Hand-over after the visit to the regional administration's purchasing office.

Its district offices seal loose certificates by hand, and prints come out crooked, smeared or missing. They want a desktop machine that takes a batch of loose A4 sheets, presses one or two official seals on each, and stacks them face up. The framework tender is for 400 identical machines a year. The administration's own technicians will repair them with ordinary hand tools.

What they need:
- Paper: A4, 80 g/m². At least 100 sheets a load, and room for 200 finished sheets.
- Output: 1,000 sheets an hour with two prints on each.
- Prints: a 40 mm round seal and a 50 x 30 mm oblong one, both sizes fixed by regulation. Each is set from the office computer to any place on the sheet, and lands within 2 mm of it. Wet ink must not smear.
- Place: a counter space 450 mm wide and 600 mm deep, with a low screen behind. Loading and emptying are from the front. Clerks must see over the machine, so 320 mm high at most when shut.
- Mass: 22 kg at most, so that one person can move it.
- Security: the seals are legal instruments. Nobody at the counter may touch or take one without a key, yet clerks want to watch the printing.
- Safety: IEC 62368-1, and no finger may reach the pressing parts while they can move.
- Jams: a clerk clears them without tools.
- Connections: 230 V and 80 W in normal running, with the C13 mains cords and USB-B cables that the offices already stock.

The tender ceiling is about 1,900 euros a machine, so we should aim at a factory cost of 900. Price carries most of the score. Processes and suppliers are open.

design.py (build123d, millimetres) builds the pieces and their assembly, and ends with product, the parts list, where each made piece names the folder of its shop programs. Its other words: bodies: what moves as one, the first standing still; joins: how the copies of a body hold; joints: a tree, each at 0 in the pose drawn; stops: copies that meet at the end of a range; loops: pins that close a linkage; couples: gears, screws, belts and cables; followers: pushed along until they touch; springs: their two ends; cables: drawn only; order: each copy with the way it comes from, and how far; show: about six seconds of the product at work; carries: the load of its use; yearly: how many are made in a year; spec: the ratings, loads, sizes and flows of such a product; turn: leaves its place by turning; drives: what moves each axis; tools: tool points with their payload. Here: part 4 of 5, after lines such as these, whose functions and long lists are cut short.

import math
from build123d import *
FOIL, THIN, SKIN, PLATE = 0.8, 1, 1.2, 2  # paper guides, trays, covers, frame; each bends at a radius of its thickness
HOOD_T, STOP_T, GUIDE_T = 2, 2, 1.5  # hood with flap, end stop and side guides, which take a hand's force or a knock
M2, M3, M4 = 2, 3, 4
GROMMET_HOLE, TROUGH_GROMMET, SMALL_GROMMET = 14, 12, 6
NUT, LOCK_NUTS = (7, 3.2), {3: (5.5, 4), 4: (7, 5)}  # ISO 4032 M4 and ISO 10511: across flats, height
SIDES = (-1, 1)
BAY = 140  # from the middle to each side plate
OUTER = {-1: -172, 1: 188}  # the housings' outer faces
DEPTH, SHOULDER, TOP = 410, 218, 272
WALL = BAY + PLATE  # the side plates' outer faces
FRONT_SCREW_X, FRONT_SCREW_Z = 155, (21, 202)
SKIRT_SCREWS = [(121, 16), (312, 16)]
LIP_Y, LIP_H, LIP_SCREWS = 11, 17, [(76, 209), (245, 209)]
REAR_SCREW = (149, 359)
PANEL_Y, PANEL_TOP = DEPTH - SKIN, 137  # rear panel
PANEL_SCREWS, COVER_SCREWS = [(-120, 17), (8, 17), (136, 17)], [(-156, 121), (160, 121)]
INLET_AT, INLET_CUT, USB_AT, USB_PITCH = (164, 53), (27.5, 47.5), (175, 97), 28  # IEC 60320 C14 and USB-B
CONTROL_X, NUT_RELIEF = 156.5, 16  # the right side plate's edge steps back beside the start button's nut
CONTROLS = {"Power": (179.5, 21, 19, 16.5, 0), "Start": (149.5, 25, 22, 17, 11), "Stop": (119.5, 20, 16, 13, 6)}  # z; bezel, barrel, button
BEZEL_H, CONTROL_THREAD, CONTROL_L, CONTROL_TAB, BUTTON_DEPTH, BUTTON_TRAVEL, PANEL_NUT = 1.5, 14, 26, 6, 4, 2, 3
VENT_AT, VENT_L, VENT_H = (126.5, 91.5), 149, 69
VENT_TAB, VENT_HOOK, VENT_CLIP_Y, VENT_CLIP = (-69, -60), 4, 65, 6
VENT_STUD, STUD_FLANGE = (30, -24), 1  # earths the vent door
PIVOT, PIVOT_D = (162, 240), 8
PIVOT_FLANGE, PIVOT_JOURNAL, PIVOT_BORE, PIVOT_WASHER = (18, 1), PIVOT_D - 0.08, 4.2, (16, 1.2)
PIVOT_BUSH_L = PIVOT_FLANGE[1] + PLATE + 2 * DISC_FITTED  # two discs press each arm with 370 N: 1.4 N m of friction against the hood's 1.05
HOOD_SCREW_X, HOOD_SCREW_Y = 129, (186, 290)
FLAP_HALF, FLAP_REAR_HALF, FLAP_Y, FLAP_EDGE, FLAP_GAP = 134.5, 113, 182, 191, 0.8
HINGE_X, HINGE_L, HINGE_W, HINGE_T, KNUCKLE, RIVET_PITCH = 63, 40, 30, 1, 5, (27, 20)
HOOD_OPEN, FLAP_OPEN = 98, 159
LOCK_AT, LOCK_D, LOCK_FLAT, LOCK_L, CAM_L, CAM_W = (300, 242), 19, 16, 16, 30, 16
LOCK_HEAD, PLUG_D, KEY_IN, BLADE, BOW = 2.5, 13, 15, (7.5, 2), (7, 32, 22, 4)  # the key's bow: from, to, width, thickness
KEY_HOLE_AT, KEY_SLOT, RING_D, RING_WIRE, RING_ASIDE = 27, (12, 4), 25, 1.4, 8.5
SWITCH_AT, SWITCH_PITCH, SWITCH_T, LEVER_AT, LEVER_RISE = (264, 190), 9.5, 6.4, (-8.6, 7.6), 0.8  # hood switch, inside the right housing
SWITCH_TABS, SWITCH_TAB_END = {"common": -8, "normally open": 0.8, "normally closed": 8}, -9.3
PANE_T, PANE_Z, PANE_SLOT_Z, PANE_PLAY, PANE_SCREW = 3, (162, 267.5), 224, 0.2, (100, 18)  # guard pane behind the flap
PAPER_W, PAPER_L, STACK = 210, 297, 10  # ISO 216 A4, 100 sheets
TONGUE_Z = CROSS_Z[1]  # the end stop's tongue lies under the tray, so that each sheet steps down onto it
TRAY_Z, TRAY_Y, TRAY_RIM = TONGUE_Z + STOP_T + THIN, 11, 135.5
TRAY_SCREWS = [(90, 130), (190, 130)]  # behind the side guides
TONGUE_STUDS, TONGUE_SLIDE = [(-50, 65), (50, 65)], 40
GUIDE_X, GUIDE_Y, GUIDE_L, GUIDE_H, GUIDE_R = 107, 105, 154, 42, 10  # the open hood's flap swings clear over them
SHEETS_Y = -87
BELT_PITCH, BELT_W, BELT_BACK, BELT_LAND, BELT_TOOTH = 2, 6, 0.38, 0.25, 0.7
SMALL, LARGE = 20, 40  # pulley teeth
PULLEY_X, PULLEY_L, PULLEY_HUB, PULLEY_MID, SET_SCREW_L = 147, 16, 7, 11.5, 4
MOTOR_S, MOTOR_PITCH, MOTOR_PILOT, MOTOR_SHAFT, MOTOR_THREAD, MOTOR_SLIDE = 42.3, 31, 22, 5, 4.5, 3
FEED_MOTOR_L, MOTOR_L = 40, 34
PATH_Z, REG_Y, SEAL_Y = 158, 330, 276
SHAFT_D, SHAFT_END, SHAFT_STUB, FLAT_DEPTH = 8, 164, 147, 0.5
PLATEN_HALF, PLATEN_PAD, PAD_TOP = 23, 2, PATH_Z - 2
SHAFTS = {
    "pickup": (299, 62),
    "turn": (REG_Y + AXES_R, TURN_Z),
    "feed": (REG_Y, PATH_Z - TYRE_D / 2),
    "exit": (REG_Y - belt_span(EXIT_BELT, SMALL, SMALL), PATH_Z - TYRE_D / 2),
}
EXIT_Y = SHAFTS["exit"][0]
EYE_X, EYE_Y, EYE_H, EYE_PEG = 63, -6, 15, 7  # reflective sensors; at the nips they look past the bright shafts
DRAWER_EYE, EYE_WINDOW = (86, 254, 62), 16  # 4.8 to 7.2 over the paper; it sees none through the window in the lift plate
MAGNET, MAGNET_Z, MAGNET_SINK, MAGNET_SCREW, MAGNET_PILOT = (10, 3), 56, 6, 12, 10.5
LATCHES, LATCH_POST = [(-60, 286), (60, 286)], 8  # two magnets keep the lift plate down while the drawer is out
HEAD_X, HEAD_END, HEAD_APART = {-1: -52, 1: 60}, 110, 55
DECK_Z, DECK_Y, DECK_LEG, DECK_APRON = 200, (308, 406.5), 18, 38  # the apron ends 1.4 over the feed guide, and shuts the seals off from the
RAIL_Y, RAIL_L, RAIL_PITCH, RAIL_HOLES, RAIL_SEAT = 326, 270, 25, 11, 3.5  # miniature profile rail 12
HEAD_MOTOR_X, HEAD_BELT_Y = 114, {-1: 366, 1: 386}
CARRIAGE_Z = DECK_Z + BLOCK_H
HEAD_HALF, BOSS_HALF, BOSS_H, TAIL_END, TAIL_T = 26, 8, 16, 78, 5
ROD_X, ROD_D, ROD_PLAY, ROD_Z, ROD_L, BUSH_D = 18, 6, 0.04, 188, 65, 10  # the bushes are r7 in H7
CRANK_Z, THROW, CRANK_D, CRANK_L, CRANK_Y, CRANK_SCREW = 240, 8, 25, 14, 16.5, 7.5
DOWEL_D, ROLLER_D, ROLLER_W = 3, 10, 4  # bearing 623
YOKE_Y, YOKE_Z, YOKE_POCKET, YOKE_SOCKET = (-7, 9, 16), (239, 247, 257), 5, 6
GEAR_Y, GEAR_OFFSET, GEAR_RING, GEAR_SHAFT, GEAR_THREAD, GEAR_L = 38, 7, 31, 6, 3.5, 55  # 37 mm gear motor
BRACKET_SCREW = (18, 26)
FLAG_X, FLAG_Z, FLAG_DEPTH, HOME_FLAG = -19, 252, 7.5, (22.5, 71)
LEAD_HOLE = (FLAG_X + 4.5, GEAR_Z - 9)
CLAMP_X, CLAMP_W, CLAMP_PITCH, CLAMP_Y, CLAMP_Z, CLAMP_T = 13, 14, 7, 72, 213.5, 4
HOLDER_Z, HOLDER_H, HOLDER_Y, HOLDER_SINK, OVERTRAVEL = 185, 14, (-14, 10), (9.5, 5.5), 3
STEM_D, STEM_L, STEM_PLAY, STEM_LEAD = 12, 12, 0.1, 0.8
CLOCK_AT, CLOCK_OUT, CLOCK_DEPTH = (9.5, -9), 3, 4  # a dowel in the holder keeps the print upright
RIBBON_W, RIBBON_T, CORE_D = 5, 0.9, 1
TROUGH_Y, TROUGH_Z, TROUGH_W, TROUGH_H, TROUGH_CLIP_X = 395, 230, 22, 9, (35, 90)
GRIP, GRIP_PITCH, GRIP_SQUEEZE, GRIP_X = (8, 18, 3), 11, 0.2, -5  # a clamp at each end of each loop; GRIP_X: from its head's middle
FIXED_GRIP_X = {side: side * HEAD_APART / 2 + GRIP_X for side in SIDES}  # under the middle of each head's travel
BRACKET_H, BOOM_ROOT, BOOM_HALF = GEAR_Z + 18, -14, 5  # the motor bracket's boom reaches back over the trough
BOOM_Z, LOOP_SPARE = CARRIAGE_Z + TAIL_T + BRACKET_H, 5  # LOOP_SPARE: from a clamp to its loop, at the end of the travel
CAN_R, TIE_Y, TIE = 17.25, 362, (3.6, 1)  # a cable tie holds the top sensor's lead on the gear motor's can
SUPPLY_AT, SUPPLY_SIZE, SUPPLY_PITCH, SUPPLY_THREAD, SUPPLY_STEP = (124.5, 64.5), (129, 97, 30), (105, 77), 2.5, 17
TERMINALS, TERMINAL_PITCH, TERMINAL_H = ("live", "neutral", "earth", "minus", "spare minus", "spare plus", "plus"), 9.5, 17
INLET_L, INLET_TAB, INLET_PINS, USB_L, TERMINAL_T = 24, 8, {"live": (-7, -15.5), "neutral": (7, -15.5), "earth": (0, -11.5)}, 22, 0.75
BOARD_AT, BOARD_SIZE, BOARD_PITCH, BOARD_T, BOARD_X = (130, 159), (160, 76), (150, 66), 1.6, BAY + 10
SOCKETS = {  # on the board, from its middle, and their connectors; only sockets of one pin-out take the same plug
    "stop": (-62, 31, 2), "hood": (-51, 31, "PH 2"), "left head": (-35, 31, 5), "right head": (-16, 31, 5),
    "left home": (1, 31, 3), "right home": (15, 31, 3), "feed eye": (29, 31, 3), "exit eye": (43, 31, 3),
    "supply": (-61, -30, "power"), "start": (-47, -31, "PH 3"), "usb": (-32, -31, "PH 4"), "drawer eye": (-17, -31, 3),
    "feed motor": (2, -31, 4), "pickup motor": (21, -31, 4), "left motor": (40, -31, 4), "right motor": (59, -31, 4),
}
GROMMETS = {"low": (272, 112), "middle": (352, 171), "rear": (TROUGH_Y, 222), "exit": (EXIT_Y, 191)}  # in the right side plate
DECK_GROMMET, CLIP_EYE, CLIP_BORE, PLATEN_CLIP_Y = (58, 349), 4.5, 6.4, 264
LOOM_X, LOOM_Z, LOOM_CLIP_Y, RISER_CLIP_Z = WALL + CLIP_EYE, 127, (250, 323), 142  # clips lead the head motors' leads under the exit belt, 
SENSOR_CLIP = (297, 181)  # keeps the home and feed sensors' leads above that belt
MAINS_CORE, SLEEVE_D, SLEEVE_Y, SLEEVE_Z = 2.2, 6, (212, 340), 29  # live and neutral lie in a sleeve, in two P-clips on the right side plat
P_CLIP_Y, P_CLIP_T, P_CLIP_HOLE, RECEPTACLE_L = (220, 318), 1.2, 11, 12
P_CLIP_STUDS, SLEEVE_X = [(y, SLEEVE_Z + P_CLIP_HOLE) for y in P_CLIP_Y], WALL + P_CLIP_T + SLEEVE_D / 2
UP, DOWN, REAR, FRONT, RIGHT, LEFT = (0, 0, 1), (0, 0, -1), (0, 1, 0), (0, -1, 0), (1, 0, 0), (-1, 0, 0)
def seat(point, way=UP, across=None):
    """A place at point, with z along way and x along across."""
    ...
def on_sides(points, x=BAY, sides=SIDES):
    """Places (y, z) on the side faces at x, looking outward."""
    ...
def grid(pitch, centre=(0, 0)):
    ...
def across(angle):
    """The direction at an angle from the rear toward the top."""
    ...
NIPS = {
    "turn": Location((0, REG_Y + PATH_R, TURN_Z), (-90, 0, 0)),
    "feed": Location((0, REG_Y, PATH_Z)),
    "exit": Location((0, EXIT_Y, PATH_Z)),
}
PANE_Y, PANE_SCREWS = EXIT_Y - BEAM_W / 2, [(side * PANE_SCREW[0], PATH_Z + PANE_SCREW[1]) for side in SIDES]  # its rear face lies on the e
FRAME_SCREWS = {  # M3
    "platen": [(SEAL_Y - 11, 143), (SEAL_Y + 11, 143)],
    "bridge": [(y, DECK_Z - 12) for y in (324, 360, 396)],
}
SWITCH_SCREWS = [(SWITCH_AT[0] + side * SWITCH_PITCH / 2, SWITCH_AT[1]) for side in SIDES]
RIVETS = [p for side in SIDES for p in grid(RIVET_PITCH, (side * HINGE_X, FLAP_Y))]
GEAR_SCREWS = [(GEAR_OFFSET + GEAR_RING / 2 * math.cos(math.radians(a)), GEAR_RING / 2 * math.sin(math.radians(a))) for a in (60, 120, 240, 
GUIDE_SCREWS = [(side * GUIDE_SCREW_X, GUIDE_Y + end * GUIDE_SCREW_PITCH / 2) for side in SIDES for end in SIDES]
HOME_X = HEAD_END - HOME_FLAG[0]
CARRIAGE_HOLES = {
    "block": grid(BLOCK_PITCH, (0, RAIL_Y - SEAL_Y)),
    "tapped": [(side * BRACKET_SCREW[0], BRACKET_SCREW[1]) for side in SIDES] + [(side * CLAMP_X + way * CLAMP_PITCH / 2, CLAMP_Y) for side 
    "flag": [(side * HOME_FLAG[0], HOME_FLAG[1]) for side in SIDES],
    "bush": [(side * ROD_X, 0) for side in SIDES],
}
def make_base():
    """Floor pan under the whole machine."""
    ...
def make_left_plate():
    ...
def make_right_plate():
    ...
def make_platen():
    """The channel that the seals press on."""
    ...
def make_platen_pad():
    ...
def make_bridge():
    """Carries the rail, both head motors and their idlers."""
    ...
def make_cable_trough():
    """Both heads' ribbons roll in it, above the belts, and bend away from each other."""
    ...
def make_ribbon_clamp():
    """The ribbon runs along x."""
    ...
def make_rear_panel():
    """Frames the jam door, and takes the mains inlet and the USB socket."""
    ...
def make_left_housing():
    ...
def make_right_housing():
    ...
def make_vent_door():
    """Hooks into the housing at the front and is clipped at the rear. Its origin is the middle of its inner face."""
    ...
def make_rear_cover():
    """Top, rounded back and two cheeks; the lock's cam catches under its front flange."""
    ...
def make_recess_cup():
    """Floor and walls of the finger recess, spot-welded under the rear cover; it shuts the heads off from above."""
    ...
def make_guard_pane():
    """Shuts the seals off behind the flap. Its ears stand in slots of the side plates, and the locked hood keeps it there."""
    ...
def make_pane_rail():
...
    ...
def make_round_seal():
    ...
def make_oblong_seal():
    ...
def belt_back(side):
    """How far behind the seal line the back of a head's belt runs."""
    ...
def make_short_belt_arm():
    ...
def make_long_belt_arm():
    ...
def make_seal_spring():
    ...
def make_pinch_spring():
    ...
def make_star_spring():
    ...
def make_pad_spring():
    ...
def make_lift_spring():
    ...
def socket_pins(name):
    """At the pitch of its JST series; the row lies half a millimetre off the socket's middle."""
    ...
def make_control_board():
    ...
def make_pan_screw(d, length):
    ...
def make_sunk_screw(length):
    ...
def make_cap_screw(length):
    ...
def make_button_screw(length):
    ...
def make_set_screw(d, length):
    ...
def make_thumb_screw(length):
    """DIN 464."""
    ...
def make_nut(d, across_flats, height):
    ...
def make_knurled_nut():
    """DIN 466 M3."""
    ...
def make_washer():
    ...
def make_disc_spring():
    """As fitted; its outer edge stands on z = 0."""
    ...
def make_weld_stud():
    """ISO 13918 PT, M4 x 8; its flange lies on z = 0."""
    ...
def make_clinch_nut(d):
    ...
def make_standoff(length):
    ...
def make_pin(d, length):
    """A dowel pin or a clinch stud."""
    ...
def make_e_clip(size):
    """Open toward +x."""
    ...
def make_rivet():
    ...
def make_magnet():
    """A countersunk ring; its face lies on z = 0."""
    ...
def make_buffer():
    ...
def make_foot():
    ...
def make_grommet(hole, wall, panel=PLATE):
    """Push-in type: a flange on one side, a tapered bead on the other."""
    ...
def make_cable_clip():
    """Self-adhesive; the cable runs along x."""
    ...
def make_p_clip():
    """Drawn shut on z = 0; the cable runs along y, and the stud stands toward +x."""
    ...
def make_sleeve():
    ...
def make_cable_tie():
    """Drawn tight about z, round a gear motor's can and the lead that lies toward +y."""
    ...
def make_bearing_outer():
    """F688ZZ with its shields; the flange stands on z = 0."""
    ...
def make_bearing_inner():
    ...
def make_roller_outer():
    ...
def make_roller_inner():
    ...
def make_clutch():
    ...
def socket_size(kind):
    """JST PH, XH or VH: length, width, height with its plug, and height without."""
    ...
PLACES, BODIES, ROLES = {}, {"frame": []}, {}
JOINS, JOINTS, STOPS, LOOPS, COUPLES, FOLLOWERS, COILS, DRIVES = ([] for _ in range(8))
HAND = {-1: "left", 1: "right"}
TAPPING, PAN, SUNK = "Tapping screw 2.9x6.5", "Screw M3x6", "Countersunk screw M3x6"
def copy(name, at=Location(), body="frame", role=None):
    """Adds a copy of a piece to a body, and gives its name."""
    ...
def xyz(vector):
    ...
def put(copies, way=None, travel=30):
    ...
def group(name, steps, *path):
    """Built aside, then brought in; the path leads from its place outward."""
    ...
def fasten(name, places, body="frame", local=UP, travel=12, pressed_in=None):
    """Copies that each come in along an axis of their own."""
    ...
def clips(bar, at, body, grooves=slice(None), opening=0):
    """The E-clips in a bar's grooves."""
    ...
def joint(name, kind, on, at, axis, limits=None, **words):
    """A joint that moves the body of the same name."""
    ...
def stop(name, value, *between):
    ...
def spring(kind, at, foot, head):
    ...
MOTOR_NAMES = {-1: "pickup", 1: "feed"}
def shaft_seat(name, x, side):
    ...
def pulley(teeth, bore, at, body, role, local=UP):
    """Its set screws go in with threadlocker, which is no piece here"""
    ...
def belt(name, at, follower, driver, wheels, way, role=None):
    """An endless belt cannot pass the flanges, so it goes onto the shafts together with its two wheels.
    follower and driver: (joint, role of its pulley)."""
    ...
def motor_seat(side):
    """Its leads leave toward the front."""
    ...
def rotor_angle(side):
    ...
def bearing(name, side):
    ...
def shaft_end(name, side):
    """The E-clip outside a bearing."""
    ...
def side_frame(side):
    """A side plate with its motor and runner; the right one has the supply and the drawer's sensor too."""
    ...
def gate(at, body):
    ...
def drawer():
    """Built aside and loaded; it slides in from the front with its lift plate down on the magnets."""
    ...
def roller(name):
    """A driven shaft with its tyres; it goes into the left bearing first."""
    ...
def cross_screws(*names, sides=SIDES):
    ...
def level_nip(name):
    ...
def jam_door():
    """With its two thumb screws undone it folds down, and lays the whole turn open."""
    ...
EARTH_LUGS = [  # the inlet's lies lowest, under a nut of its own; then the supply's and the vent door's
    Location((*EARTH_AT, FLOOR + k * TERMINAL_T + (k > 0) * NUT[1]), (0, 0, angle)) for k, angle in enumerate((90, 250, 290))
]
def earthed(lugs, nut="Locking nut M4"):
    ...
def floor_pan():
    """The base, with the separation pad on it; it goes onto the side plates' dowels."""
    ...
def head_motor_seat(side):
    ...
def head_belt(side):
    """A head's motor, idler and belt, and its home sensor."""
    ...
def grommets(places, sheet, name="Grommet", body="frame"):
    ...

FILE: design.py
def head(side):
    """Carriage, crank, yoke and sprung seal holder. All its screws but the thumb screw go in with threadlocker, which is no piece here"""
    name, turning, wheel, sliding, sprung = (f"{HAND[side]} {part}" for part in ("head", "crank", "crank roller", "yoke", "holder"))
    at, shape = Pos(HEAD_X[side], SEAL_Y, 0), "Round" if side > 0 else "Oblong"
    tail = at * Pos(0, 0, CARRIAGE_Z + TAIL_T)
    carriage = copy("Carriage", at * Pos(0, 0, CARRIAGE_Z), name)
    steps = group(f"{name} carriage", [
        put(carriage),
        *fasten("Rod bush", [at * Pos(*p, CARRIAGE_Z) for p in CARRIAGE_HOLES["bush"]], name, travel=25, pressed_in=carriage),
        *fasten("Dowel 3x10", [tail * Pos(-side * HOME_FLAG[0], HOME_FLAG[1], -10)], name, local=DOWN, pressed_in=carriage),
    ], (0, 0, 40))
    steps += fasten("Button screw M3x8", [tail * Pos(*p) for p in CARRIAGE_HOLES["block"]], name)

    arm_at = tail * Pos(-side * CLAMP_X, 0)
    grip = at * seat((-side * CLAMP_X, belt_back(side), CLAMP_Z), REAR, RIGHT)
    steps.append(put(copy("Long belt arm" if side > 0 else "Short belt arm", arm_at, name), UP))
    steps += fasten(PAN, [arm_at * Pos(way * CLAMP_PITCH / 2, CLAMP_Y, PLATE) for way in SIDES], name)
    clamp = copy("Belt clamp", grip, name)
    steps.append({"put": [clamp], "path": [[0, 2, 0], [20 * side, 0, 0], [0, 0, 50]]})
    steps += fasten(PAN, [grip * Pos(way * CLAMP_PITCH / 2, 0, CLAMP_T) for way in SIDES], name, travel=8)

    face, disc = at * seat((0, GEAR_Y, CRANK_Z), FRONT, RIGHT), at * seat((0, CRANK_Y, CRANK_Z), FRONT, RIGHT)
    bracket, motor = copy("Motor bracket", tail, name), [copy("Gear motor", face, name), copy("Gear motor shaft", face, turning)]
    crank, pin_at = copy("Crank", disc, turning), disc * Pos(0, THROW, 0.5)
    pin = copy("Dowel 3x10", pin_at * Pos(0, 0, ROLLER_W - 10), turning)
    rings = [copy("Crank roller inner", pin_at, turning), copy("Crank roller outer", pin_at, wheel)]
    tie = copy("Cable tie", seat((HEAD_X[side] + GEAR_OFFSET, TIE_Y, CRANK_Z), FRONT, UP), name)
    JOINS.extend([[pin, crank, "press"], [rings[0], pin, "press"], [tie, motor[0], "tie"]])
    steps += group(f"{name} motor", [
        put(bracket), *grommets([tail * seat((LEAD_HOLE[0], GEAR_Y - PLATE, LEAD_HOLE[1]), FRONT)], bracket, "Small grommet", name),
        {"put": motor, "path": [[0, 22, 0], [50, 0, 0]]},
        *fasten("Screw M3x5", [face * Pos(*p, PLATE) for p in GEAR_SCREWS], name),
        *group(turning, [put(crank), put(pin, FRONT), put(rings, FRONT)], (0, -30, 0)),
        *fasten("Set screw M4x10", [disc * seat((GEAR_SHAFT / 2 - FLAT_DEPTH + 10, 0, -CRANK_SCREW), RIGHT)], turning, travel=15),
        {"put": [tie], "in_place": "tied"},
    ], (0, 0, 50))
    steps += fasten(PAN, [tail * Pos(side * BRACKET_SCREW[0], BRACKET_SCREW[1], PLATE) for side in SIDES], name)
    steps += gate(at * seat((FLAG_X, GEAR_Y - PLATE, FLAG_Z), FRONT, DOWN), name)

    yoke = copy("Yoke", at * Pos(0, 0, YOKE_Z[1]), sliding)
    steps += group(sliding, [put(yoke), *fasten("Dowel 3x20", [at * seat((FLAG_X, YOKE_Y[2] - FLAG_DEPTH, FLAG_Z), REAR)], sliding, pressed_in=yoke)], (0, -40, 0))
    low = at * Pos(0, 0, HOLDER_Z)
    holder, seal, die = copy("Seal holder", low, sprung), copy(f"{shape} seal", low, sprung), copy(f"{shape} die", low, sprung, f"{name} die")
    hung = [put(holder), *fasten("Dowel 3x10", [low * Pos(*CLOCK_AT, -CLOCK_OUT)], sprung, DOWN, pressed_in=holder)]
    JOINS.append([die, seal, "glue"])
    for x, _ in CARRIAGE_HOLES["bush"]:
        rod_at = at * Pos(x, 0, ROD_Z)
        rod = copy("Seal rod", rod_at, sliding)
        lower = clips("seal rod", rod_at, sliding, slice(1), 90)
        hung += group(f"{rod} with clip", [put(rod), *lower], (0, 0, -70))
        hung += [put(spring("seal", low * Pos(x, 0, HOLDER_H), sprung, sliding), UP, 60), *clips("seal rod", rod_at, sliding, slice(1, 2), 90)]
    hung += group(f"{name} seal", [put(seal), put(die, DOWN)], (0, 0, -30))
    hung += fasten("Thumb screw M3x10", [low * seat((0, (STEM_PLAY - STEM_D) / 2 - 10, HOLDER_H / 2), FRONT)], sprung, travel=15)
    steps += group(sprung, hung, (0, 0, -80))
    steps += fasten("Screw M3x10", [at * Pos(x, 0, YOKE_Z[2]) for x, _ in CARRIAGE_HOLES["bush"]], sliding)

    reach = sorted((side * HEAD_END - HEAD_X[side], side * (HEAD_APART - HEAD_END) - HEAD_X[side]))
    joint(name, "slide", "frame", (HEAD_X[side], RAIL_Y, CARRIAGE_Z), RIGHT, reach, after={f"{HAND[-side]} head": -side * HEAD_END - HEAD_X[-side]})
    joint(turning, "hinge", name, face.position, REAR)
    joint(wheel, "hinge", turning, pin_at.position, REAR)
    joint(sliding, "slide", name, (HEAD_X[side], SEAL_Y, CARRIAGE_Z), UP, (-2 * THROW, 0))
    joint(sprung, "slide", sliding, low.position, UP, (0, OVERTRAVEL))
    stop(sprung, 0, holder, lower[0]["put"][0])
    stop(sprung, OVERTRAVEL, seal, rod)
    LOOPS.append({"between": [sliding, wheel], "at": xyz((pin_at * Pos(0, 0, ROLLER_W / 2)).position), "axis": list(REAR), "type": "slot", "along": list(RIGHT)})
    FOLLOWERS.append({"joint": sprung, "between": [die, ROLES["platen pad"]], "toward": -1})
    COUPLES.append({"follows": f"{name} rotor", "drive": name, "ratio": 360 / (SMALL * BELT_PITCH), "between": [ROLES[f"{name} pulley"], clamp], "belt": ROLES[f"{name} belt"]})
    DRIVES.append({"joint": name, "by": [ROLES[f"{name} motor"], ROLES[f"{name} rotor"]], "rated": 20, "peak": 40, "speed": 150})
    DRIVES.append({"joint": turning, "by": motor, "rated": 0.35, "peak": 0.55, "speed": 600})  # limited to 0.5 A: 69 N at mid-stroke, far more near dead centre, so pane and hood keep fingers out
    return steps


def bridge():
    deck, rail_at = copy("Bridge", role="bridge"), Pos(0, RAIL_Y, DECK_Z)
    rail = [copy("Rail", rail_at), *[copy("Rail block", rail_at * Pos(HEAD_X[side], 0), f"{HAND[side]} head") for side in SIDES]]
    holes = [rail_at * Pos((k - RAIL_HOLES // 2) * RAIL_PITCH, 0, RAIL_SEAT) for k in range(RAIL_HOLES)]
    steps = [put(deck), put(rail, UP)]
    for side in SIDES:  # a block is pushed aside for the screws that it covers
        covered = [at for at in holes if abs(at.position.X - HEAD_X[side]) < 21]
        steps += [{**step, "aside": {rail[1 + (side > 0)]: [side * 45, 0, 0]}} for step in fasten("Cap screw M3x6", covered, travel=15)]
    steps += fasten("Cap screw M3x6", [at for at in holes if all(abs(at.position.X - x) >= 21 for x in HEAD_X.values())], travel=15)
    steps += head_belt(-1) + head_belt(1) + head(-1) + head(1)
    steps += stuck("Cable clip", [Location((x, HEAD_BELT_Y[-1], DECK_Z - PLATE), (180, 0, 0)) for x in (-30, 10)], deck)
    return group("bridge", steps, (0, 0, 130)) + fasten(PAN, on_sides(FRAME_SCREWS["bridge"], WALL))


def stuck(name, places, on, local=UP):
    steps = fasten(name, places, local=local, travel=8)
    JOINS.extend([label, on, "glue"] for step in steps for label in step["put"])
    return steps


def ribbon_clamp(at, screw, body="frame"):
    return fasten("Ribbon clamp", [at], body) + fasten(screw, [at * Pos(0, way * GRIP_PITCH / 2, GRIP[2]) for way in SIDES], body)


def ribbon_way():
    """The trough, and the clamps at both ends of each ribbon's loop."""
    trough, floor = copy("Cable trough"), TROUGH_Z + THIN
    steps = [put(trough), *grommets([Pos(GRIP_X, TROUGH_Y, floor)], trough, "Trough grommet")]
    steps += stuck("Cable clip", [Location((x, TROUGH_Y, TROUGH_Z), (180, 0, 0)) for x in TROUGH_CLIP_X], trough)
    steps += [step for x in FIXED_GRIP_X.values() for step in ribbon_clamp(Pos(x, TROUGH_Y, floor), TAPPING)]
    moving = [step for side in SIDES for step in ribbon_clamp(Pos(HEAD_X[side] + GRIP_X, TROUGH_Y, BOOM_Z), PAN, f"{HAND[side]} head")]
    return group("trough", steps, (0, 40, 0)) + cross_screws("trough") + moving


def frame():
    """The left plate lies flat on a fixture, and each piece is screwed or clipped to it at once. The right plate goes over the
    shafts with its bearing seats empty, 4 mm clear all round; its bearings follow one by one."""
    platen, pad = copy("Platen"), copy("Platen pad", Pos(0, SEAL_Y, PAD_TOP - PLATEN_PAD), role="platen pad")
    JOINS.append([pad, platen, "glue"])
    under = [Location((x, PLATEN_CLIP_Y, PAD_TOP - PLATEN_PAD - PLATE), (180, 0, 0)) for x in (-50, 40)]
    guides = {"inner guide": [[0, 2, 2], [300, 0, 0]], "lower guide": [[300, 0, 0]], "exit wall": [[0, -260, 0]]}  # and their ways out
    steps = side_frame(-1) + [bearing(name, -1) for name in SHAFTS]
    steps += group("platen", [put(platen), put(pad, UP), *stuck("Cable clip", under, platen)], (40, 0, 0)) + fasten(PAN, on_sides(FRAME_SCREWS["platen"], WALL, [-1]))
    steps += [step for name in SHAFTS for step in roller(name)]
    for name, path in guides.items():
        steps += [{"put": [copy(name.capitalize())], "path": path}, *cross_screws(name, sides=[-1])]
    steps += group("right side", side_frame(1), (80, 0, 0)) + fasten(PAN, on_sides(FRAME_SCREWS["platen"], WALL, [1])) + cross_screws(*guides, sides=[1])
    return steps + [step for name in SHAFTS for step in (bearing(name, 1), *shaft_end(name, 1))]


def paper_path():
    """What goes in between the side plates once they stand on the base."""
    return [
        put(copy("Feed guide"), UP, 130), *cross_screws("feed guide"), put(copy("Exit guide"), UP, 130), *cross_screws("exit guide"),
        *level_nip("feed"), *level_nip("exit"), *jam_door(),
    ]


def transmission():
    """Pulleys and belts on the outside of the side plates."""
    steps, wheels = [], {}
    for name, side, teeth in (("pickup", -1, LARGE), ("turn", 1, LARGE), ("turn", -1, SMALL), ("feed", -1, SMALL), ("feed", 1, SMALL), ("exit", 1, SMALL)):
        wheels[name, side] = pulley(teeth, SHAFT_D, shaft_seat(name, PULLEY_X, side), name, f"{name} {HAND[side]} pulley")
    x = PULLEY_X + PULLEY_MID
    for side, name, speed in ((-1, "pickup", 720), (1, "turn", 1440)):
        motor = MOTOR_NAMES[side]
        rotor = f"{motor} rotor"
        pinion = pulley(SMALL, MOTOR_SHAFT, motor_seat(side) * Location((0, 0, PULLEY_X - BAY), (0, 0, rotor_angle(side))), rotor, f"{rotor} pulley")
        at = seat((side * x, *SHAFTS[name]), RIGHT, UP if side < 0 else FRONT)
        steps += belt("Motor belt", at, (rotor, f"{rotor} pulley"), (name, f"{name} {HAND[side]} pulley"), [wheels[name, side], pinion], (side, 0, 0))
        DRIVES.append({"joint": name, "by": [ROLES[f"{motor} motor"], ROLES[rotor]], "rated": 0.26 if side < 0 else 0.33, "peak": 0.52 if side < 0 else 0.84, "speed": speed})
    turn_at, exit_at = seat((-x, *SHAFTS["turn"]), RIGHT, across(135)), seat((x, *SHAFTS["feed"]), RIGHT, FRONT)
    steps += belt("Turn belt", turn_at, ("feed", "feed left pulley"), ("turn", "turn left pulley"), [wheels["turn", -1], wheels["feed", -1]], LEFT)
    return steps + belt("Exit belt", exit_at, ("exit", "exit right pulley"), ("feed", "feed right pulley"), [wheels["feed", 1], wheels["exit", 1]], RIGHT)


def socket_seat(name):
    return Plane.YZ.location * Pos(BOARD_AT[0] + SOCKETS[name][0], BOARD_AT[1] + SOCKETS[name][1], BOARD_X + BOARD_T)


def electrics():
    board = copy("Control board", Plane.YZ.location * Pos(*BOARD_AT, BOARD_X))
    sockets = [put(board)]
    for name, (_, _, kind) in SOCKETS.items():
        pair = [copy(f"{part} {kind}", socket_seat(name)) for part in ("Socket", "Plug")]
        JOINS.extend([[pair[0], board, "solder"], [pair[1], pair[0], "press"]])  # the plug latches, and is pushed in with its cable
        sockets.append(put(pair, RIGHT))
    at = Plane.YZ.location * Pos(*SWITCH_AT, WALL)
    switch = [copy("Hood switch", at), copy("Hood switch lever", at, "switch lever", "switch lever")]
    joint("switch lever", "hinge", "frame", (at * Pos(*LEVER_AT, SWITCH_T / 2)).position, RIGHT, (0, 10))
    sleeve = copy("Mains sleeve", seat((SLEEVE_X, SLEEVE_Y[0], SLEEVE_Z), REAR))
    holders = [copy("P-clip", seat((WALL, y, SLEEVE_Z), RIGHT, UP)) for y in P_CLIP_Y]
    JOINS.extend([holder, sleeve, "clamp"] for holder in holders)
    level = [seat((WALL, *p), RIGHT, REAR) for p in (*[(y, LOOM_Z) for y in LOOM_CLIP_Y], SENSOR_CLIP)]
    return [
        *group("mains sleeve", [put(sleeve), put(holders[0], FRONT), put(holders[1], REAR, 40)], (30, 0, 0)),
        *fasten("Locking nut M4", on_sides(P_CLIP_STUDS, WALL + 2 * P_CLIP_T, [1]), travel=20),
        *grommets(on_sides(GROMMETS.values(), WALL, [1]), ROLES["right plate"]),
        *stuck("Cable clip", [*level, seat((WALL, GROMMETS["middle"][0], RISER_CLIP_Z), RIGHT, UP)], ROLES["right plate"]),
        *[step for side in SIDES for step in stuck("Buffer", on_sides([(REG_Y, CARRIAGE_Z + TAIL_T / 2)], sides=[side]), ROLES[f"{HAND[side]} plate"], DOWN)],
        *group("board", sockets, (50, 0, 0)), *fasten(PAN, on_sides(grid(BOARD_PITCH, BOARD_AT), BOARD_X + BOARD_T, [1])),
        put(switch, RIGHT), *fasten("Screw M2x10", on_sides(SWITCH_SCREWS, WALL + SWITCH_T, [1])),
    ]


def output_tray():
    tray, stop_plate = copy("Tray"), copy("End stop")
    feet = [Pos(*p, TRAY_Z + GUIDE_T) for p in GUIDE_SCREWS]
    return [
        put(copy("Crosspiece"), FRONT),
        *group("tray", [
            put(tray), *fasten("Clinch nut", [seat((*p, TRAY_Z - THIN), DOWN) for p in GUIDE_SCREWS], pressed_in=tray),
            *fasten("Stud M3x8", [seat((*p, TRAY_Z), DOWN) for p in TONGUE_STUDS], local=DOWN, pressed_in=tray),
            put(stop_plate, DOWN, 70), *fasten("Knurled nut M3", [seat((*p, TONGUE_Z), DOWN) for p in TONGUE_STUDS]),
        ], (0, 0, 8), (0, -330, 0)),
        *cross_screws("crosspiece"),
        *fasten("Screw M3x5", [seat((side * (BAY - THIN), *p), (-side, 0, 0)) for side in SIDES for p in TRAY_SCREWS]),
        *fasten("Side guide", [seat((side * GUIDE_X, GUIDE_Y, TRAY_Z), UP, (side, 0, 0)) for side in SIDES], travel=40),
        *fasten("Thumb screw M3x6", feet, travel=50),
    ]


def guard_pane():
    return [put(copy("Pane rail"), UP, 120), *cross_screws("pane rail"), put(copy("Guard pane"), UP, 120), *fasten(TAPPING, [seat((x, PANE_Y - PANE_T, z), FRONT) for x, z in PANE_SCREWS])]


VENT_SEAT = Plane.YZ.location * Pos(*VENT_AT, OUTER[1])
VENT_LUG = VENT_SEAT * seat((*VENT_STUD, -STUD_FLANGE), DOWN, RIGHT)


def control_seat(name):
    return seat((CONTROL_X, 0, CONTROLS[name][0]), FRONT, RIGHT)


def side_housing(side):
    cover = copy(f"{HAND[side].capitalize()} housing", role=f"{HAND[side]} housing")
    steps = [put(cover), *fasten("Clinch nut", on_sides(LIP_SCREWS, WALL + SKIN, [side]), pressed_in=cover)]
    if side > 0:
        for name in CONTROLS:
            at, button = control_seat(name), f"{name.lower()} button"
            steps += [put([copy(f"{name} switch", at), copy(f"{name} button", at, button)], FRONT, 40), put(copy(f"{name} nut", at), REAR, 40)]
            joint(button, "slide", "frame", at.position, REAR, (0, BUTTON_TRAVEL))
        door, clip = copy("Vent door", VENT_SEAT), copy("Vent clip", VENT_SEAT * Pos(VENT_CLIP_Y, 0, THIN))
        stud = copy("Weld stud M4x8", VENT_LUG * Pos(0, 0, -STUD_FLANGE))
        JOINS.extend([[clip, cover, "snap"], [stud, door, "weld"]])
        steps += group("vent door", [put(door), put(stud, LEFT), *earthed([VENT_LUG])], (0, VENT_HOOK + 0.1, 0), (20, 0, 0)) + [put(clip, RIGHT)]
    return [
        *group(f"{HAND[side]} housing", steps, (side * 70, 0, 0)),
        *fasten(SUNK, on_sides(SKIRT_SCREWS, abs(OUTER[side]), [side]) + [seat((side * FRONT_SCREW_X, 0, z), FRONT) for z in FRONT_SCREW_Z]),
        *fasten(PAN, [seat((side * BAY, *p), (-side, 0, 0)) for p in LIP_SCREWS], travel=40),
    ]


INLET_SEAT, USB_SEAT = seat((INLET_AT[0], PANEL_Y, INLET_AT[1]), REAR, LEFT), seat((USB_AT[0], PANEL_Y - THIN, USB_AT[1]), REAR, UP)
INLET_TABS = {name: INLET_SEAT * seat((*p, -INLET_L - INLET_TAB), DOWN, RIGHT) for name, p in INLET_PINS.items()}


def rear_panel():
    panel, inlet = copy("Rear panel"), copy("Mains inlet", INLET_SEAT)
    JOINS.append([inlet, panel, "snap"])
    return [
        *group("rear panel", [
            put(panel), put(inlet, REAR, 45), *fasten("Receptacle", INLET_TABS.values(), pressed_in=inlet), put(copy("USB socket", USB_SEAT), FRONT),
            *fasten(PAN, [USB_SEAT * Pos(side * USB_PITCH / 2, 0, THIN) for side in SIDES]),
        ], (0, 70, 0)),
        *fasten(TAPPING, [seat((x, PANEL_Y, z), REAR) for x, z in PANEL_SCREWS]),
    ]


LOCK_SEAT = seat((OUTER[1], *LOCK_AT), RIGHT, REAR)


def hood_arms():
    """Each pivot is a friction joint: the screw seats on the bush, whose length sets the two disc springs' load."""
    steps = []
    for side in SIDES:
        pivot, out = on_sides([PIVOT], WALL, [side])[0], (side, 0, 0)
        end = pivot * Pos(0, 0, PIVOT_BUSH_L)
        steps += [*fasten("Pivot bush", [pivot]), put(copy(f"{HAND[side].capitalize()} hood arm", body="hood", role=f"{HAND[side]} arm"), out, 60)]
        steps += [put(copy("Disc spring", pivot * Pos(0, 0, PIVOT_FLANGE[1] + PLATE), role="disc spring"), out), put(copy("Disc spring", end * Rot(180, 0, 0)), out)]
        steps += fasten("Large washer M4", [end]) + fasten("Screw M4x10", [end * Pos(0, 0, PIVOT_WASHER[1])], travel=15)
    return steps


def rear_cover():
    cover, cup = copy("Rear cover"), copy("Recess cup")
    JOINS.append([cup, cover, "weld"])
    return [
        *group("rear cover", [put(cover), put(cup, DOWN)], (0, 0, 170)),
        *fasten(SUNK, [Pos(side * REAR_SCREW[0], REAR_SCREW[1], TOP) for side in SIDES]),
        *fasten(TAPPING, [seat((x, DEPTH, z), REAR) for x, z in COVER_SCREWS]),
    ]


def hood():
    """Hood, flap and lock; it slides back on its arms, and the lock's cam goes under the rear cover's catch."""
    arm = ROLES["right arm"]
    cover, flap = copy("Hood", body="hood"), copy("Flap", body="flap")
    plug = copy("Lock plug", LOCK_SEAT, "lock")
    aside = [put(cover), put(flap, UP)]
    for side in SIDES:
        at = Pos(side * HINGE_X, FLAP_Y, TOP)
        aside.append(put([copy("Hinge fixed leaf", at, "hood"), copy("Hinge moving leaf", at, "flap")], DOWN, 20))
    rivets = {body: fasten("Rivet", [Pos(x, y, TOP) for x, y in RIVETS if (y > FLAP_Y) == (body == "hood")], body) for body in ("hood", "flap")}
    aside += rivets["hood"] + rivets["flap"]
    aside += [put([copy("Lock barrel", LOCK_SEAT, "hood"), plug], RIGHT), put(copy("Lock nut", LOCK_SEAT, "hood"), LEFT), put(copy("Lock cam", LOCK_SEAT, "lock"), LEFT)]
    steps = group("hood", aside, (0, -10, 0), (0, 0, 100))
    steps += fasten("Black screw M4x6", [Pos(side * HOOD_SCREW_X, y, TOP) for side in SIDES for y in HOOD_SCREW_Y], "hood")
    joint("hood", "hinge", "frame", (0, *PIVOT), RIGHT, (0, HOOD_OPEN), after={"lock": 90}, holds_by=[ROLES["disc spring"], arm])
    joint("flap", "hinge", "hood", (0, FLAP_Y, TOP), LEFT, (0, FLAP_OPEN), holds_by="hand")
    joint("lock", "hinge", "hood", LOCK_SEAT.position, LEFT, (0, 90))
    stop("hood", 0, arm, ROLES["right housing"])
    stop("hood", HOOD_OPEN, cover, ROLES["right housing"])
    stop("flap", 0, flap, arm)
    stop("flap", FLAP_OPEN, rivets["flap"][0]["put"][0], rivets["hood"][0]["put"][0])
    FOLLOWERS.append({"joint": "switch lever", "between": [ROLES["switch lever"], arm], "toward": 1})
    return steps


def keys():
    """One key in the lock; the spare hangs from it on a split ring."""
    inside, x, y = RING_D / 2 - RING_WIRE, OUTER[1] + KEY_HOLE_AT, LOCK_AT[0] - RING_ASIDE
    z = LOCK_AT[1] + BOW[3] / 2 - math.sqrt(inside**2 - (RING_ASIDE - KEY_SLOT[0] / 2) ** 2)
    hanging = Pos(x, y, z - math.sqrt(inside**2 - (BOW[3] / 2) ** 2) - KEY_HOLE_AT - KEY_SLOT[1] / 2)
    first, spare = ([copy("Key blade", at, "key"), copy("Key bow", at, "key")] for at in (LOCK_SEAT, hanging))
    loop = copy("Key ring", seat((x, y, z), RIGHT), "key")
    JOINS.extend([[loop, first[1], "linked"], [spare[1], loop, "linked"]])
    joint("key", "slide", "lock", LOCK_SEAT.position, RIGHT, (0, KEY_IN + 10), loose=True)
    return group("keys", [put(first), put(spare, DOWN), {"put": [loop], "in_place": "opened"}], (40, 0, 0))


def stamped_sheets():
    stack = copy("Stamped sheets", Pos(0, SHEETS_Y, TRAY_Z))
    JOINS.append([stack, "Tray-1", "rests"])
    tail = (0, SHEETS_Y + PAPER_L, TRAY_Z)
    return [{**put(stack, across(169), 320), "turn": {"at": xyz(tail), "axis": list(LEFT), "angle": 11}}]


ORDER = [
    *frame(), *floor_pan(), *paper_path(), *bridge(), *ribbon_way(), *transmission(), *output_tray(), *electrics(), *guard_pane(), *hood_arms(),
    *rear_panel(), *side_housing(-1), *side_housing(1), *rear_cover(), *hood(), *keys(), *drawer(), *stamped_sheets(),
]


# ================================================================ wiring
def run(d, corners, body="frame"):
    """The points of a cable that runs straight from corner to corner, and bends round each."""
    corners = [Vector(corner) for corner in corners]
    ways = [(b - a).normalized() for a, b in zip(corners, corners[1:])]
    points = [(corners[0], ways[0])]
    for corner, before, after in zip(corners[1:], ways, ways[1:]):
        reach = 3.4 * d * math.tan(math.radians(before.get_angle(after)) / 2)
        points += [(corner - before * reach, before), (corner + after * reach, after)]
    return [[body, xyz(point), xyz(way)] for point, way in points + [(corners[-1], ways[-1])]]


def cable(d, colour, *corners):
    return {"d": d, "finish": f"{colour} plastic", "through": run(d, corners)}


def from_board(socket, lane, core=0):
    """Out of a plug to a lane, at x, in the right housing; single cores leave its end ways."""
    first_way = socket_pins(socket)[0][0] - SOCKETS[socket][0]
    x, y, z = (socket_seat(socket) * Pos(first_way * core, 0)).position
    return (x + socket_size(SOCKETS[socket][2])[2], y, z), (lane, y, z)


def into_bay(socket, lane, grommet, dy=0, dz=0):
    y, z = GROMMETS[grommet][0] + dy, GROMMETS[grommet][1] + dz
    return (*from_board(socket, lane), (lane, y, z), (BAY - 12, y, z))


def under_belt(socket, lane, side, dy, dz):
    """A head motor's lead, beside the other through three clips, and into the bay."""
    (y, z), aside = GROMMETS["middle"], side * (CLIP_BORE / 4 - 0.05)
    low, rise = LOOM_Z - aside, y + aside
    clipped = (LOOM_X, LOOM_CLIP_Y[0] - 8, low), (LOOM_X, rise, low), (LOOM_X, rise, RISER_CLIP_Z + 5)
    return (*from_board(socket, lane), (lane, 204, low), *clipped, (LOOM_X + 12, y + dy, z + dz), (BAY - 12, y + dy, z + dz))


def over_belt(socket, lane, place, dy, dz):
    """A sensor's lead, in its place (-1, 0 or 1) among the three in their clip, and into the bay."""
    (y, z), x, high = GROMMETS["middle"], LOOM_X + place, SENSOR_CLIP[1] + (-1 if place else 1)
    clipped = [(x, SENSOR_CLIP[0] + way * 5, high) for way in SIDES]
    return (*from_board(socket, lane), (lane, 255, high), *clipped, (x + 8 + place, y + dy, z + dz), (BAY - 12, y + dy, z + dz))


def from_terminal(name, reach):
    y, z = SUPPLY_AT[0] + SUPPLY_SIZE[0] / 2 - 2, SUPPLY_AT[1] + (TERMINALS.index(name) - 3) * TERMINAL_PITCH
    return (WALL + TERMINAL_H - 4, y, z), (WALL + TERMINAL_H - 4, y + reach, z)


def lead_to(at, reach):
    """Straight into a place, against its z axis."""
    return (at * Pos(0, 0, reach)).position, at.position


def inlet_tab(name, reach):
    return lead_to(INLET_TABS[name] * Pos(0, 0, RECEPTACLE_L), reach)


def lug_lead(at, reach):
    return lead_to(at * seat((17, 0, 2.15), RIGHT), reach)


def in_sleeve(way):
    return [(SLEEVE_X, y, SLEEVE_Z + way * (MAINS_CORE / 2 + 0.05)) for y in (SLEEVE_Y[0] - 5, SLEEVE_Y[1] + 5)]


def control_tab(name, side):
    return lead_to(control_seat(name) * seat((0, 4 * side, -CONTROL_L - CONTROL_TAB), DOWN), 11)


def switch_lead(tab, core):
    """Soldered to its tab from below, under a shrunk sleeve."""
    lane, end = 184.5 + 0.7 * core, seat((WALL + SWITCH_T / 2, SWITCH_AT[0] + SWITCH_TABS[tab], SWITCH_AT[1] + SWITCH_TAB_END), DOWN)
    under = lead_to(end, 12 - core)
    return (*from_board("hood", lane, core), (lane, under[0].Y, under[0].Z), *under)


def motor_lead(at, length, reach):
    return lead_to(at * seat((0, -MOTOR_S / 2, 5 - length), FRONT), reach)


def home_lead(side):
    y, z = DECK_GROMMET[1] + 2.6, DECK_Z + 7
    return (side * DECK_GROMMET[0], y, 178 - 3 * side), (side * DECK_GROMMET[0], y, z), (side * (HOME_X - 3), y, z)


def head_cables(side):
    """A five-core ribbon, clamped at both ends of a loop that rolls in the trough at half the head's speed.
    Beyond the boom one core goes to each of the motor's tabs, and three to the top sensor."""
    name, x, y = f"{HAND[side]} head", HEAD_X[side], TROUGH_Y
    grip, can, tabs, rise = x + GRIP_X, x + GEAR_OFFSET, SEAL_Y + GEAR_Y + GEAR_L + 6, GRIP_X + 1.5 * side
    under, low, high = TROUGH_Z - CLIP_EYE + 0.5 * side, TROUGH_Z + THIN + RIBBON_T / 2, BOOM_Z + RIBBON_T / 2
    loop, split = (side * HEAD_END + x) / 2 + GRIP_X + side * LOOP_SPARE, grip - side * BOOM_HALF
    fixed = run(RIBBON_T, [
        *into_bay(name, 180 - 1.5 * side, "rear", 0, 1 + 0.5 * side), (BAY - 20, y, under), (rise, y, under), (rise, y, low + 6),
        (rise + side * 9, y, low + 6), (rise + side * 16, y, low), (loop, y, low),
    ])
    moving = run(RIBBON_T, [(loop, y, high), (split, y, high)], name)
    sensor, hole_z = (x + LEAD_HOLE[0], SEAL_Y + GEAR_Y - PLATE - 4.5), CARRIAGE_Z + TAIL_T + LEAD_HOLE[1]
    drop, beside = split - side * 5, can - CAN_R - CORE_D / 2 - 0.05
    cores = {  # where each leaves the ribbon and the lane, and its way from there; the sensor's three are one line
        "red": (-2, 11, [(can, tabs + 6, CRANK_Z + 11), (can, tabs, CRANK_Z + 11)]),
        "black": (0, 7.5, [(beside, tabs + 4, CRANK_Z + 7.5), (beside, TIE_Y + 5, CRANK_Z), (beside, TIE_Y - 8, CRANK_Z), (sensor[0], TIE_Y - 22, hole_z), (*sensor, hole_z), (*sensor, FLAG_Z - 3)]),
        "blue": (2, 4, [(can, tabs + 5, CRANK_Z + 4), (can, tabs + 5, CRANK_Z - 11), (can, tabs, CRANK_Z - 11)]),
    }
    return [
        {"d": RIBBON_T, "finish": "grey plastic", "through": fixed + moving},
        *[{"d": CORE_D, "finish": f"{colour} plastic", "through": run(CORE_D, [(split, y + dy, high), (drop, y + dy, high), (drop, y + dy, CRANK_Z + dz), *way], name)} for colour, (dy, dz, way) in cores.items()],
    ]


UNDER_DECK, UNDER_PLATEN = DECK_Z - PLATE - CLIP_EYE, PAD_TOP - PLATEN_PAD - PLATE - CLIP_EYE

CABLES = [
    cable(MAINS_CORE, "brown", *from_terminal("live", 6), *in_sleeve(-1), *inlet_tab("live", 5)),
    cable(MAINS_CORE, "blue", *from_terminal("neutral", 6), *in_sleeve(1), *inlet_tab("neutral", 5)),
    cable(MAINS_CORE, "#9acd32", *lug_lead(EARTH_LUGS[0], 8)[::-1], *inlet_tab("earth", 14)),
    cable(MAINS_CORE, "#9acd32", *from_terminal("earth", 60), *lug_lead(EARTH_LUGS[1], 14)),
    cable(MAINS_CORE, "#9acd32", *lug_lead(VENT_LUG, 20)[::-1], (180, 215, 20), *lug_lead(EARTH_LUGS[2], 14)),
    cable(2.2, "red", *from_terminal("plus", 16), (179, 203, 116), (179, 43, 116), *control_tab("Power", -1)),
    cable(2.2, "red", *from_board("supply", 176), (176, 43, 165), *control_tab("Power", 1)),
    cable(2.2, "black", *from_terminal("minus", 22), (183, 209, 110), (183, 67, 110), *from_board("supply", 183)[::-1]),
    *[cable(1.3, "grey", *from_board("start", 170 + core, core), (170 + core, 43, 138), *control_tab("Start", core)) for core in SIDES],
    *[cable(1.3, "grey", *from_board("stop", 173 + core, core), (173 + core, 43, 150), *control_tab("Stop", core)) for core in SIDES],
    cable(1.3, "grey", *switch_lead("common", -1)), cable(1.3, "grey", *switch_lead("normally open", 1)),
    cable(3, "black", *from_board("usb", 185), (185, 230, 128), (185, 300, USB_AT[1]), *lead_to(USB_SEAT * seat((0, 0, -USB_L), DOWN), 34)),
    cable(3, "black", *into_bay("feed motor", 180, "low", 1.8, -2), *motor_lead(motor_seat(1), FEED_MOTOR_L, 28)),
    cable(3, "black", *into_bay("pickup motor", 177, "low", -1.8, -2), (70, PLATEN_CLIP_Y, UNDER_PLATEN), (-111, PLATEN_CLIP_Y, UNDER_PLATEN), *motor_lead(motor_seat(-1), MOTOR_L, 13)),
    cable(3, "black", *under_belt("left motor", 175, -1, -2, -2), (70, 349, 170), (35, HEAD_BELT_Y[-1], UNDER_DECK), (-50, HEAD_BELT_Y[-1], UNDER_DECK), *motor_lead(head_motor_seat(-1), MOTOR_L, 15)),
    cable(3, "black", *under_belt("right motor", 172, 1, 1.6, -2), *motor_lead(head_motor_seat(1), MOTOR_L, 11.2)),
    cable(1.5, "grey", *over_belt("left home", 175, 0, 0, 3), (80, 346, 181), *home_lead(-1)),
    cable(1.5, "grey", *over_belt("right home", 173, 1, 2.6, 1.6), *home_lead(1)),
    cable(1.5, "grey", *over_belt("feed eye", 171, -1, -2.6, 1.6), *lead_to(NIPS["feed"] * seat((EYE_X + 5, EYE_Y + 4, 11), REAR), 12 - EYE_Y)),
    cable(1.5, "grey", *into_bay("exit eye", 169, "exit"), (EYE_X + 5, EXIT_Y + 17, 191), *lead_to(NIPS["exit"] * seat((EYE_X + 5, EYE_Y + 4, 11), REAR), 13 - EYE_Y)),
    cable(1.5, "grey", *into_bay("drawer eye", 182.5, "low", 0, 2.6), (DRAWER_EYE[0] + 5, GROMMETS["low"][0], 114), *lead_to(Pos(*DRAWER_EYE) * seat((5, 4, -8), REAR), 14)),
    *head_cables(-1), *head_cables(1),
]

if __name__ == "__main__":
    assembly = Compound(children=[
        *[at * piece for piece in [make_base()] for at in PLACES["Base"]],  # Base
        *[at * piece for piece in [make_left_plate()] for at in PLACES["Left plate"]],  # Left plate
        *[at * piece for piece in [make_right_plate()] for at in PLACES["Right plate"]],  # Right plate
        *[at * piece for piece in [make_platen()] for at in PLACES["Platen"]],  # Platen
        *[at * piece for piece in [make_platen_pad()] for at in PLACES["Platen pad"]],  # Platen pad
        *[at * piece for piece in [make_bridge()] for at in PLACES["Bridge"]],  # Bridge
        *[at * piece for piece in [make_cable_trough()] for at in PLACES["Cable trough"]],  # Cable trough
        *[at * piece for piece in [make_ribbon_clamp()] for at in PLACES["Ribbon clamp"]],  # Ribbon clamp
        *[at * piece for piece in [make_rear_panel()] for at in PLACES["Rear panel"]],  # Rear panel
        *[at * piece for piece in [make_left_housing()] for at in PLACES["Left housing"]],  # Left housing
        *[at * piece for piece in [make_right_housing()] for at in PLACES["Right housing"]],  # Right housing
        *[at * piece for piece in [make_vent_door()] for at in PLACES["Vent door"]],  # Vent door
        *[at * piece for piece in [make_rear_cover()] for at in PLACES["Rear cover"]],  # Rear cover
        *[at * piece for piece in [make_recess_cup()] for at in PLACES["Recess cup"]],  # Recess cup
        *[at * piece for piece in [make_guard_pane()] for at in PLACES["Guard pane"]],  # Guard pane
        *[at * piece for piece in [make_pane_rail()] for at in PLACES["Pane rail"]],  # Pane rail
        *[at * piece for piece in [make_hood()] for at in PLACES["Hood"]],  # Hood
        *[at * piece for piece in [make_flap()] for at in PLACES["Flap"]],  # Flap
        *[at * piece for piece in [make_left_hood_arm()] for at in PLACES["Left hood arm"]],  # Left hood arm
        *[at * piece for piece in [make_right_hood_arm()] for at in PLACES["Right hood arm"]],  # Right hood arm
        *[at * piece for piece in [make_pivot_bush()] for at in PLACES["Pivot bush"]],  # Pivot bush
        *[at * piece for piece in [make_crosspiece()] for at in PLACES["Crosspiece"]],  # Crosspiece
        *[at * piece for piece in [make_tray()] for at in PLACES["Tray"]],  # Tray
        *[at * piece for piece in [make_end_stop()] for at in PLACES["End stop"]],  # End stop
        *[at * piece for piece in [make_side_guide()] for at in PLACES["Side guide"]],  # Side guide
        *[at * piece for piece in [make_exit_wall()] for at in PLACES["Exit wall"]],  # Exit wall
        *[at * piece for piece in [make_inner_guide()] for at in PLACES["Inner guide"]],  # Inner guide
        *[at * piece for piece in [make_lower_guide()] for at in PLACES["Lower guide"]],  # Lower guide
        *[at * piece for piece in [make_outer_guide()] for at in PLACES["Outer guide"]],  # Outer guide
        *[at * piece for piece in [make_jam_door()] for at in PLACES["Jam door"]],  # Jam door
        *[at * piece for piece in [make_door_rod()] for at in PLACES["Door rod"]],  # Door rod
        *[at * piece for piece in [make_feed_guide()] for at in PLACES["Feed guide"]],  # Feed guide
        *[at * piece for piece in [make_exit_guide()] for at in PLACES["Exit guide"]],  # Exit guide
        *[at * piece for piece in [make_long_shaft()] for at in PLACES["Long shaft"]],  # Long shaft
        *[at * piece for piece in [make_short_shaft()] for at in PLACES["Short shaft"]],  # Short shaft
        *[at * piece for piece in [make_tyre()] for at in PLACES["Tyre"]],  # Tyre
        *[at * piece for piece in [make_pickup_tyre()] for at in PLACES["Pickup tyre"]],  # Pickup tyre
        *[at * piece for piece in [make_pickup_hub()] for at in PLACES["Pickup hub"]],  # Pickup hub
        *[at * piece for piece in [make_pinch_roller()] for at in PLACES["Pinch roller"]],  # Pinch roller
        *[at * piece for piece in [make_star_hub()] for at in PLACES["Star hub"]],  # Star hub
        *[at * piece for piece in [make_star_wheel()] for at in PLACES["Star wheel"]],  # Star wheel
        *[at * piece for piece in [make_pinch_axle()] for at in PLACES["Pinch axle"]],  # Pinch axle
        *[at * piece for piece in [make_pinch_fork()] for at in PLACES["Pinch fork"]],  # Pinch fork
        *[at * piece for piece in [make_pinch_beam()] for at in PLACES["Pinch beam"]],  # Pinch beam
        *[at * piece for piece in [make_eye_bracket()] for at in PLACES["Eye bracket"]],  # Eye bracket
        *[at * piece for piece in [make_drawer_front()] for at in PLACES["Drawer front"]],  # Drawer front
        *[at * piece for piece in [make_drawer()] for at in PLACES["Drawer"]],  # Drawer
        *[at * piece for piece in [make_lift_plate()] for at in PLACES["Lift plate"]],  # Lift plate
        *[at * piece for piece in [make_cork_patch()] for at in PLACES["Cork patch"]],  # Cork patch
        *[at * piece for piece in [make_spring_seat()] for at in PLACES["Spring seat"]],  # Spring seat
        *[at * piece for piece in [make_lift_rod()] for at in PLACES["Lift rod"]],  # Lift rod
        *[at * piece for piece in [make_left_runner()] for at in PLACES["Left runner"]],  # Left runner
        *[at * piece for piece in [make_right_runner()] for at in PLACES["Right runner"]],  # Right runner
        *[at * piece for piece in [make_drawer_spring()] for at in PLACES["Drawer spring"]],  # Drawer spring
        *[at * piece for piece in [make_pad_arm()] for at in PLACES["Pad arm"]],  # Pad arm
        *[at * piece for piece in [make_separation_pad()] for at in PLACES["Separation pad"]],  # Separation pad
        *[at * piece for piece in [make_pad_bracket()] for at in PLACES["Pad bracket"]],  # Pad bracket
        *[at * piece for piece in [make_pad_pin()] for at in PLACES["Pad pin"]],  # Pad pin
        *[at * piece for piece in [make_carriage()] for at in PLACES["Carriage"]],  # Carriage
        *[at * piece for piece in [make_motor_bracket()] for at in PLACES["Motor bracket"]],  # Motor bracket
        *[at * piece for piece in [make_crank()] for at in PLACES["Crank"]],  # Crank
        *[at * piece for piece in [make_yoke()] for at in PLACES["Yoke"]],  # Yoke
        *[at * piece for piece in [make_seal_rod()] for at in PLACES["Seal rod"]],  # Seal rod
        *[at * piece for piece in [make_seal_holder()] for at in PLACES["Seal holder"]],  # Seal holder
        *[at * piece for piece in [make_round_seal()] for at in PLACES["Round seal"]],  # Round seal
        *[at * piece for piece in [make_oblong_seal()] for at in PLACES["Oblong seal"]],  # Oblong seal
        *[at * piece for piece in [make_short_belt_arm()] for at in PLACES["Short belt arm"]],  # Short belt arm
        *[at * piece for piece in [make_long_belt_arm()] for at in PLACES["Long belt arm"]],  # Long belt arm
        *[at * piece for piece in [make_seal_spring()] for at in PLACES["Seal spring"]],  # Seal spring
        *[at * piece for piece in [make_pinch_spring()] for at in PLACES["Pinch spring"]],  # Pinch spring
        *[at * piece for piece in [make_star_spring()] for at in PLACES["Star spring"]],  # Star spring
        *[at * piece for piece in [make_pad_spring()] for at in PLACES["Pad spring"]],  # Pad spring
        *[at * piece for piece in [make_lift_spring()] for at in PLACES["Lift spring"]],  # Lift spring
        *[at * piece for piece in [make_control_board()] for at in PLACES["Control board"]],  # Control board
        *[at * piece for piece in [make_pan_screw(M2, 10)] for at in PLACES["Screw M2x10"]],  # Screw M2x10
        *[at * piece for piece in [make_pan_screw(M3, 5)] for at in PLACES["Screw M3x5"]],  # Screw M3x5
        *[at * piece for piece in [make_pan_screw(M3, 6)] for at in PLACES["Screw M3x6"]],  # Screw M3x6
        *[at * piece for piece in [make_pan_screw(M3, 8)] for at in PLACES["Screw M3x8"]],  # Screw M3x8
        *[at * piece for piece in [make_pan_screw(M3, 10)] for at in PLACES["Screw M3x10"]],  # Screw M3x10
        *[at * piece for piece in [make_pan_screw(M3, 20)] for at in PLACES["Screw M3x20"]],  # Screw M3x20
        *[at * piece for piece in [make_pan_screw(M4, 10)] for at in PLACES["Screw M4x10"]],  # Screw M4x10
        *[at * piece for piece in [make_pan_screw(M4, 6)] for at in PLACES["Black screw M4x6"]],  # Black screw M4x6
        *[at * piece for piece in [make_pan_screw(M4, 30)] for at in PLACES["Screw M4x30"]],  # Screw M4x30
        *[at * piece for piece in [make_pan_screw(2.9, 6.5)] for at in PLACES["Tapping screw 2.9x6.5"]],  # Tapping screw 2.9x6.5
        *[at * piece for piece in [make_pan_screw(2.9, 9.5)] for at in PLACES["Tapping screw 2.9x9.5"]],  # Tapping screw 2.9x9.5
        *[at * piece for piece in [make_sunk_screw(4)] for at in PLACES["Countersunk screw M3x4"]],  # Countersunk screw M3x4
        *[at * piece for piece in [make_sunk_screw(6)] for at in PLACES["Countersunk screw M3x6"]],  # Countersunk screw M3x6
        *[at * piece for piece in [make_sunk_screw(MAGNET_SCREW)] for at in PLACES["Magnet screw"]],  # Magnet screw
        *[at * piece for piece in [make_cap_screw(6)] for at in PLACES["Cap screw M3x6"]],  # Cap screw M3x6
        *[at * piece for piece in [make_button_screw(8)] for at in PLACES["Button screw M3x8"]],  # Button screw M3x8
        *[at * piece for piece in [make_set_screw(M4, 10)] for at in PLACES["Set screw M4x10"]],  # Set screw M4x10
        *[at * piece for piece in [make_thumb_screw(6)] for at in PLACES["Thumb screw M3x6"]],  # Thumb screw M3x6
        *[at * piece for piece in [make_thumb_screw(10)] for at in PLACES["Thumb screw M3x10"]],  # Thumb screw M3x10
        *[at * piece for piece in [make_knurled_nut()] for at in PLACES["Knurled nut M3"]],  # Knurled nut M3
        *[at * piece for piece in [make_nut(M4, *NUT)] for at in PLACES["Nut M4"]],  # Nut M4
        *[at * piece for piece in [make_nut(M3, *LOCK_NUTS[M3])] for at in PLACES["Locking nut M3"]],  # Locking nut M3
        *[at * piece for piece in [make_nut(M4, *LOCK_NUTS[M4])] for at in PLACES["Locking nut M4"]],  # Locking nut M4
        *[at * piece for piece in [make_washer()] for at in PLACES["Large washer M4"]],  # Large washer M4
        *[at * piece for piece in [make_disc_spring()] for at in PLACES["Disc spring"]],  # Disc spring
        *[at * piece for piece in [make_weld_stud()] for at in PLACES["Weld stud M4x8"]],  # Weld stud M4x8
        *[at * piece for piece in [make_clinch_nut(M3)] for at in PLACES["Clinch nut"]],  # Clinch nut
        *[at * piece for piece in [make_clinch_nut(M4)] for at in PLACES["Pivot nut"]],  # Pivot nut
        *[at * piece for piece in [make_standoff(LATCH_POST)] for at in PLACES["Standoff M3x8"]],  # Standoff M3x8
        *[at * piece for piece in [make_standoff(BOARD_X - BAY)] for at in PLACES["Standoff M3x10"]],  # Standoff M3x10
        *[at * piece for piece in [make_pin(M3, 8)] for at in PLACES["Stud M3x8"]],  # Stud M3x8
        *[at * piece for piece in [make_pin(M4, 12)] for at in PLACES["Stud M4x12"]],  # Stud M4x12
        *[at * piece for piece in [make_pin(DOWEL_D, 10)] for at in PLACES["Dowel 3x10"]],  # Dowel 3x10
        *[at * piece for piece in [make_pin(DOWEL_D, 20)] for at in PLACES["Dowel 3x20"]],  # Dowel 3x20
        *[at * piece for piece in [make_e_clip(3.2)] for at in PLACES["E-clip 3.2"]],  # E-clip 3.2
        *[at * piece for piece in [make_e_clip(4)] for at in PLACES["E-clip 4"]],  # E-clip 4
        *[at * piece for piece in [make_e_clip(7)] for at in PLACES["E-clip 7"]],  # E-clip 7
        *[at * piece for piece in [make_rivet()] for at in PLACES["Rivet"]],  # Rivet
        *[at * piece for piece in [make_magnet()] for at in PLACES["Magnet"]],  # Magnet
        *[at * piece for piece in [make_buffer()] for at in PLACES["Buffer"]],  # Buffer
        *[at * piece for piece in [make_foot()] for at in PLACES["Foot"]],  # Foot
        *[at * piece for piece in [make_grommet(GROMMET_HOLE, 2)] for at in PLACES["Grommet"]],  # Grommet
        *[at * piece for piece in [make_grommet(TROUGH_GROMMET, 2, THIN)] for at in PLACES["Trough grommet"]],  # Trough grommet
        *[at * piece for piece in [make_grommet(SMALL_GROMMET, 1)] for at in PLACES["Small grommet"]],  # Small grommet
        *[at * piece for piece in [make_cable_clip()] for at in PLACES["Cable clip"]],  # Cable clip
        *[at * piece for piece in [make_p_clip()] for at in PLACES["P-clip"]],  # P-clip
        *[at * piece for piece in [make_sleeve()] for at in PLACES["Mains sleeve"]],  # Mains sleeve
        *[at * piece for piece in [make_cable_tie()] for at in PLACES["Cable tie"]],  # Cable tie
        *[at * piece for piece in [make_bearing_outer()] for at in PLACES["Bearing outer"]],  # Bearing outer
        *[at * piece for piece in [make_bearing_inner()] for at in PLACES["Bearing inner"]],  # Bearing inner
        *[at * piece for piece in [make_roller_outer()] for at in PLACES["Crank roller outer"]],  # Crank roller outer
        *[at * piece for piece in [make_roller_inner()] for at in PLACES["Crank roller inner"]],  # Crank roller inner
        *[at * piece for piece in [make_clutch()] for at in PLACES["Roller clutch"]],  # Roller clutch
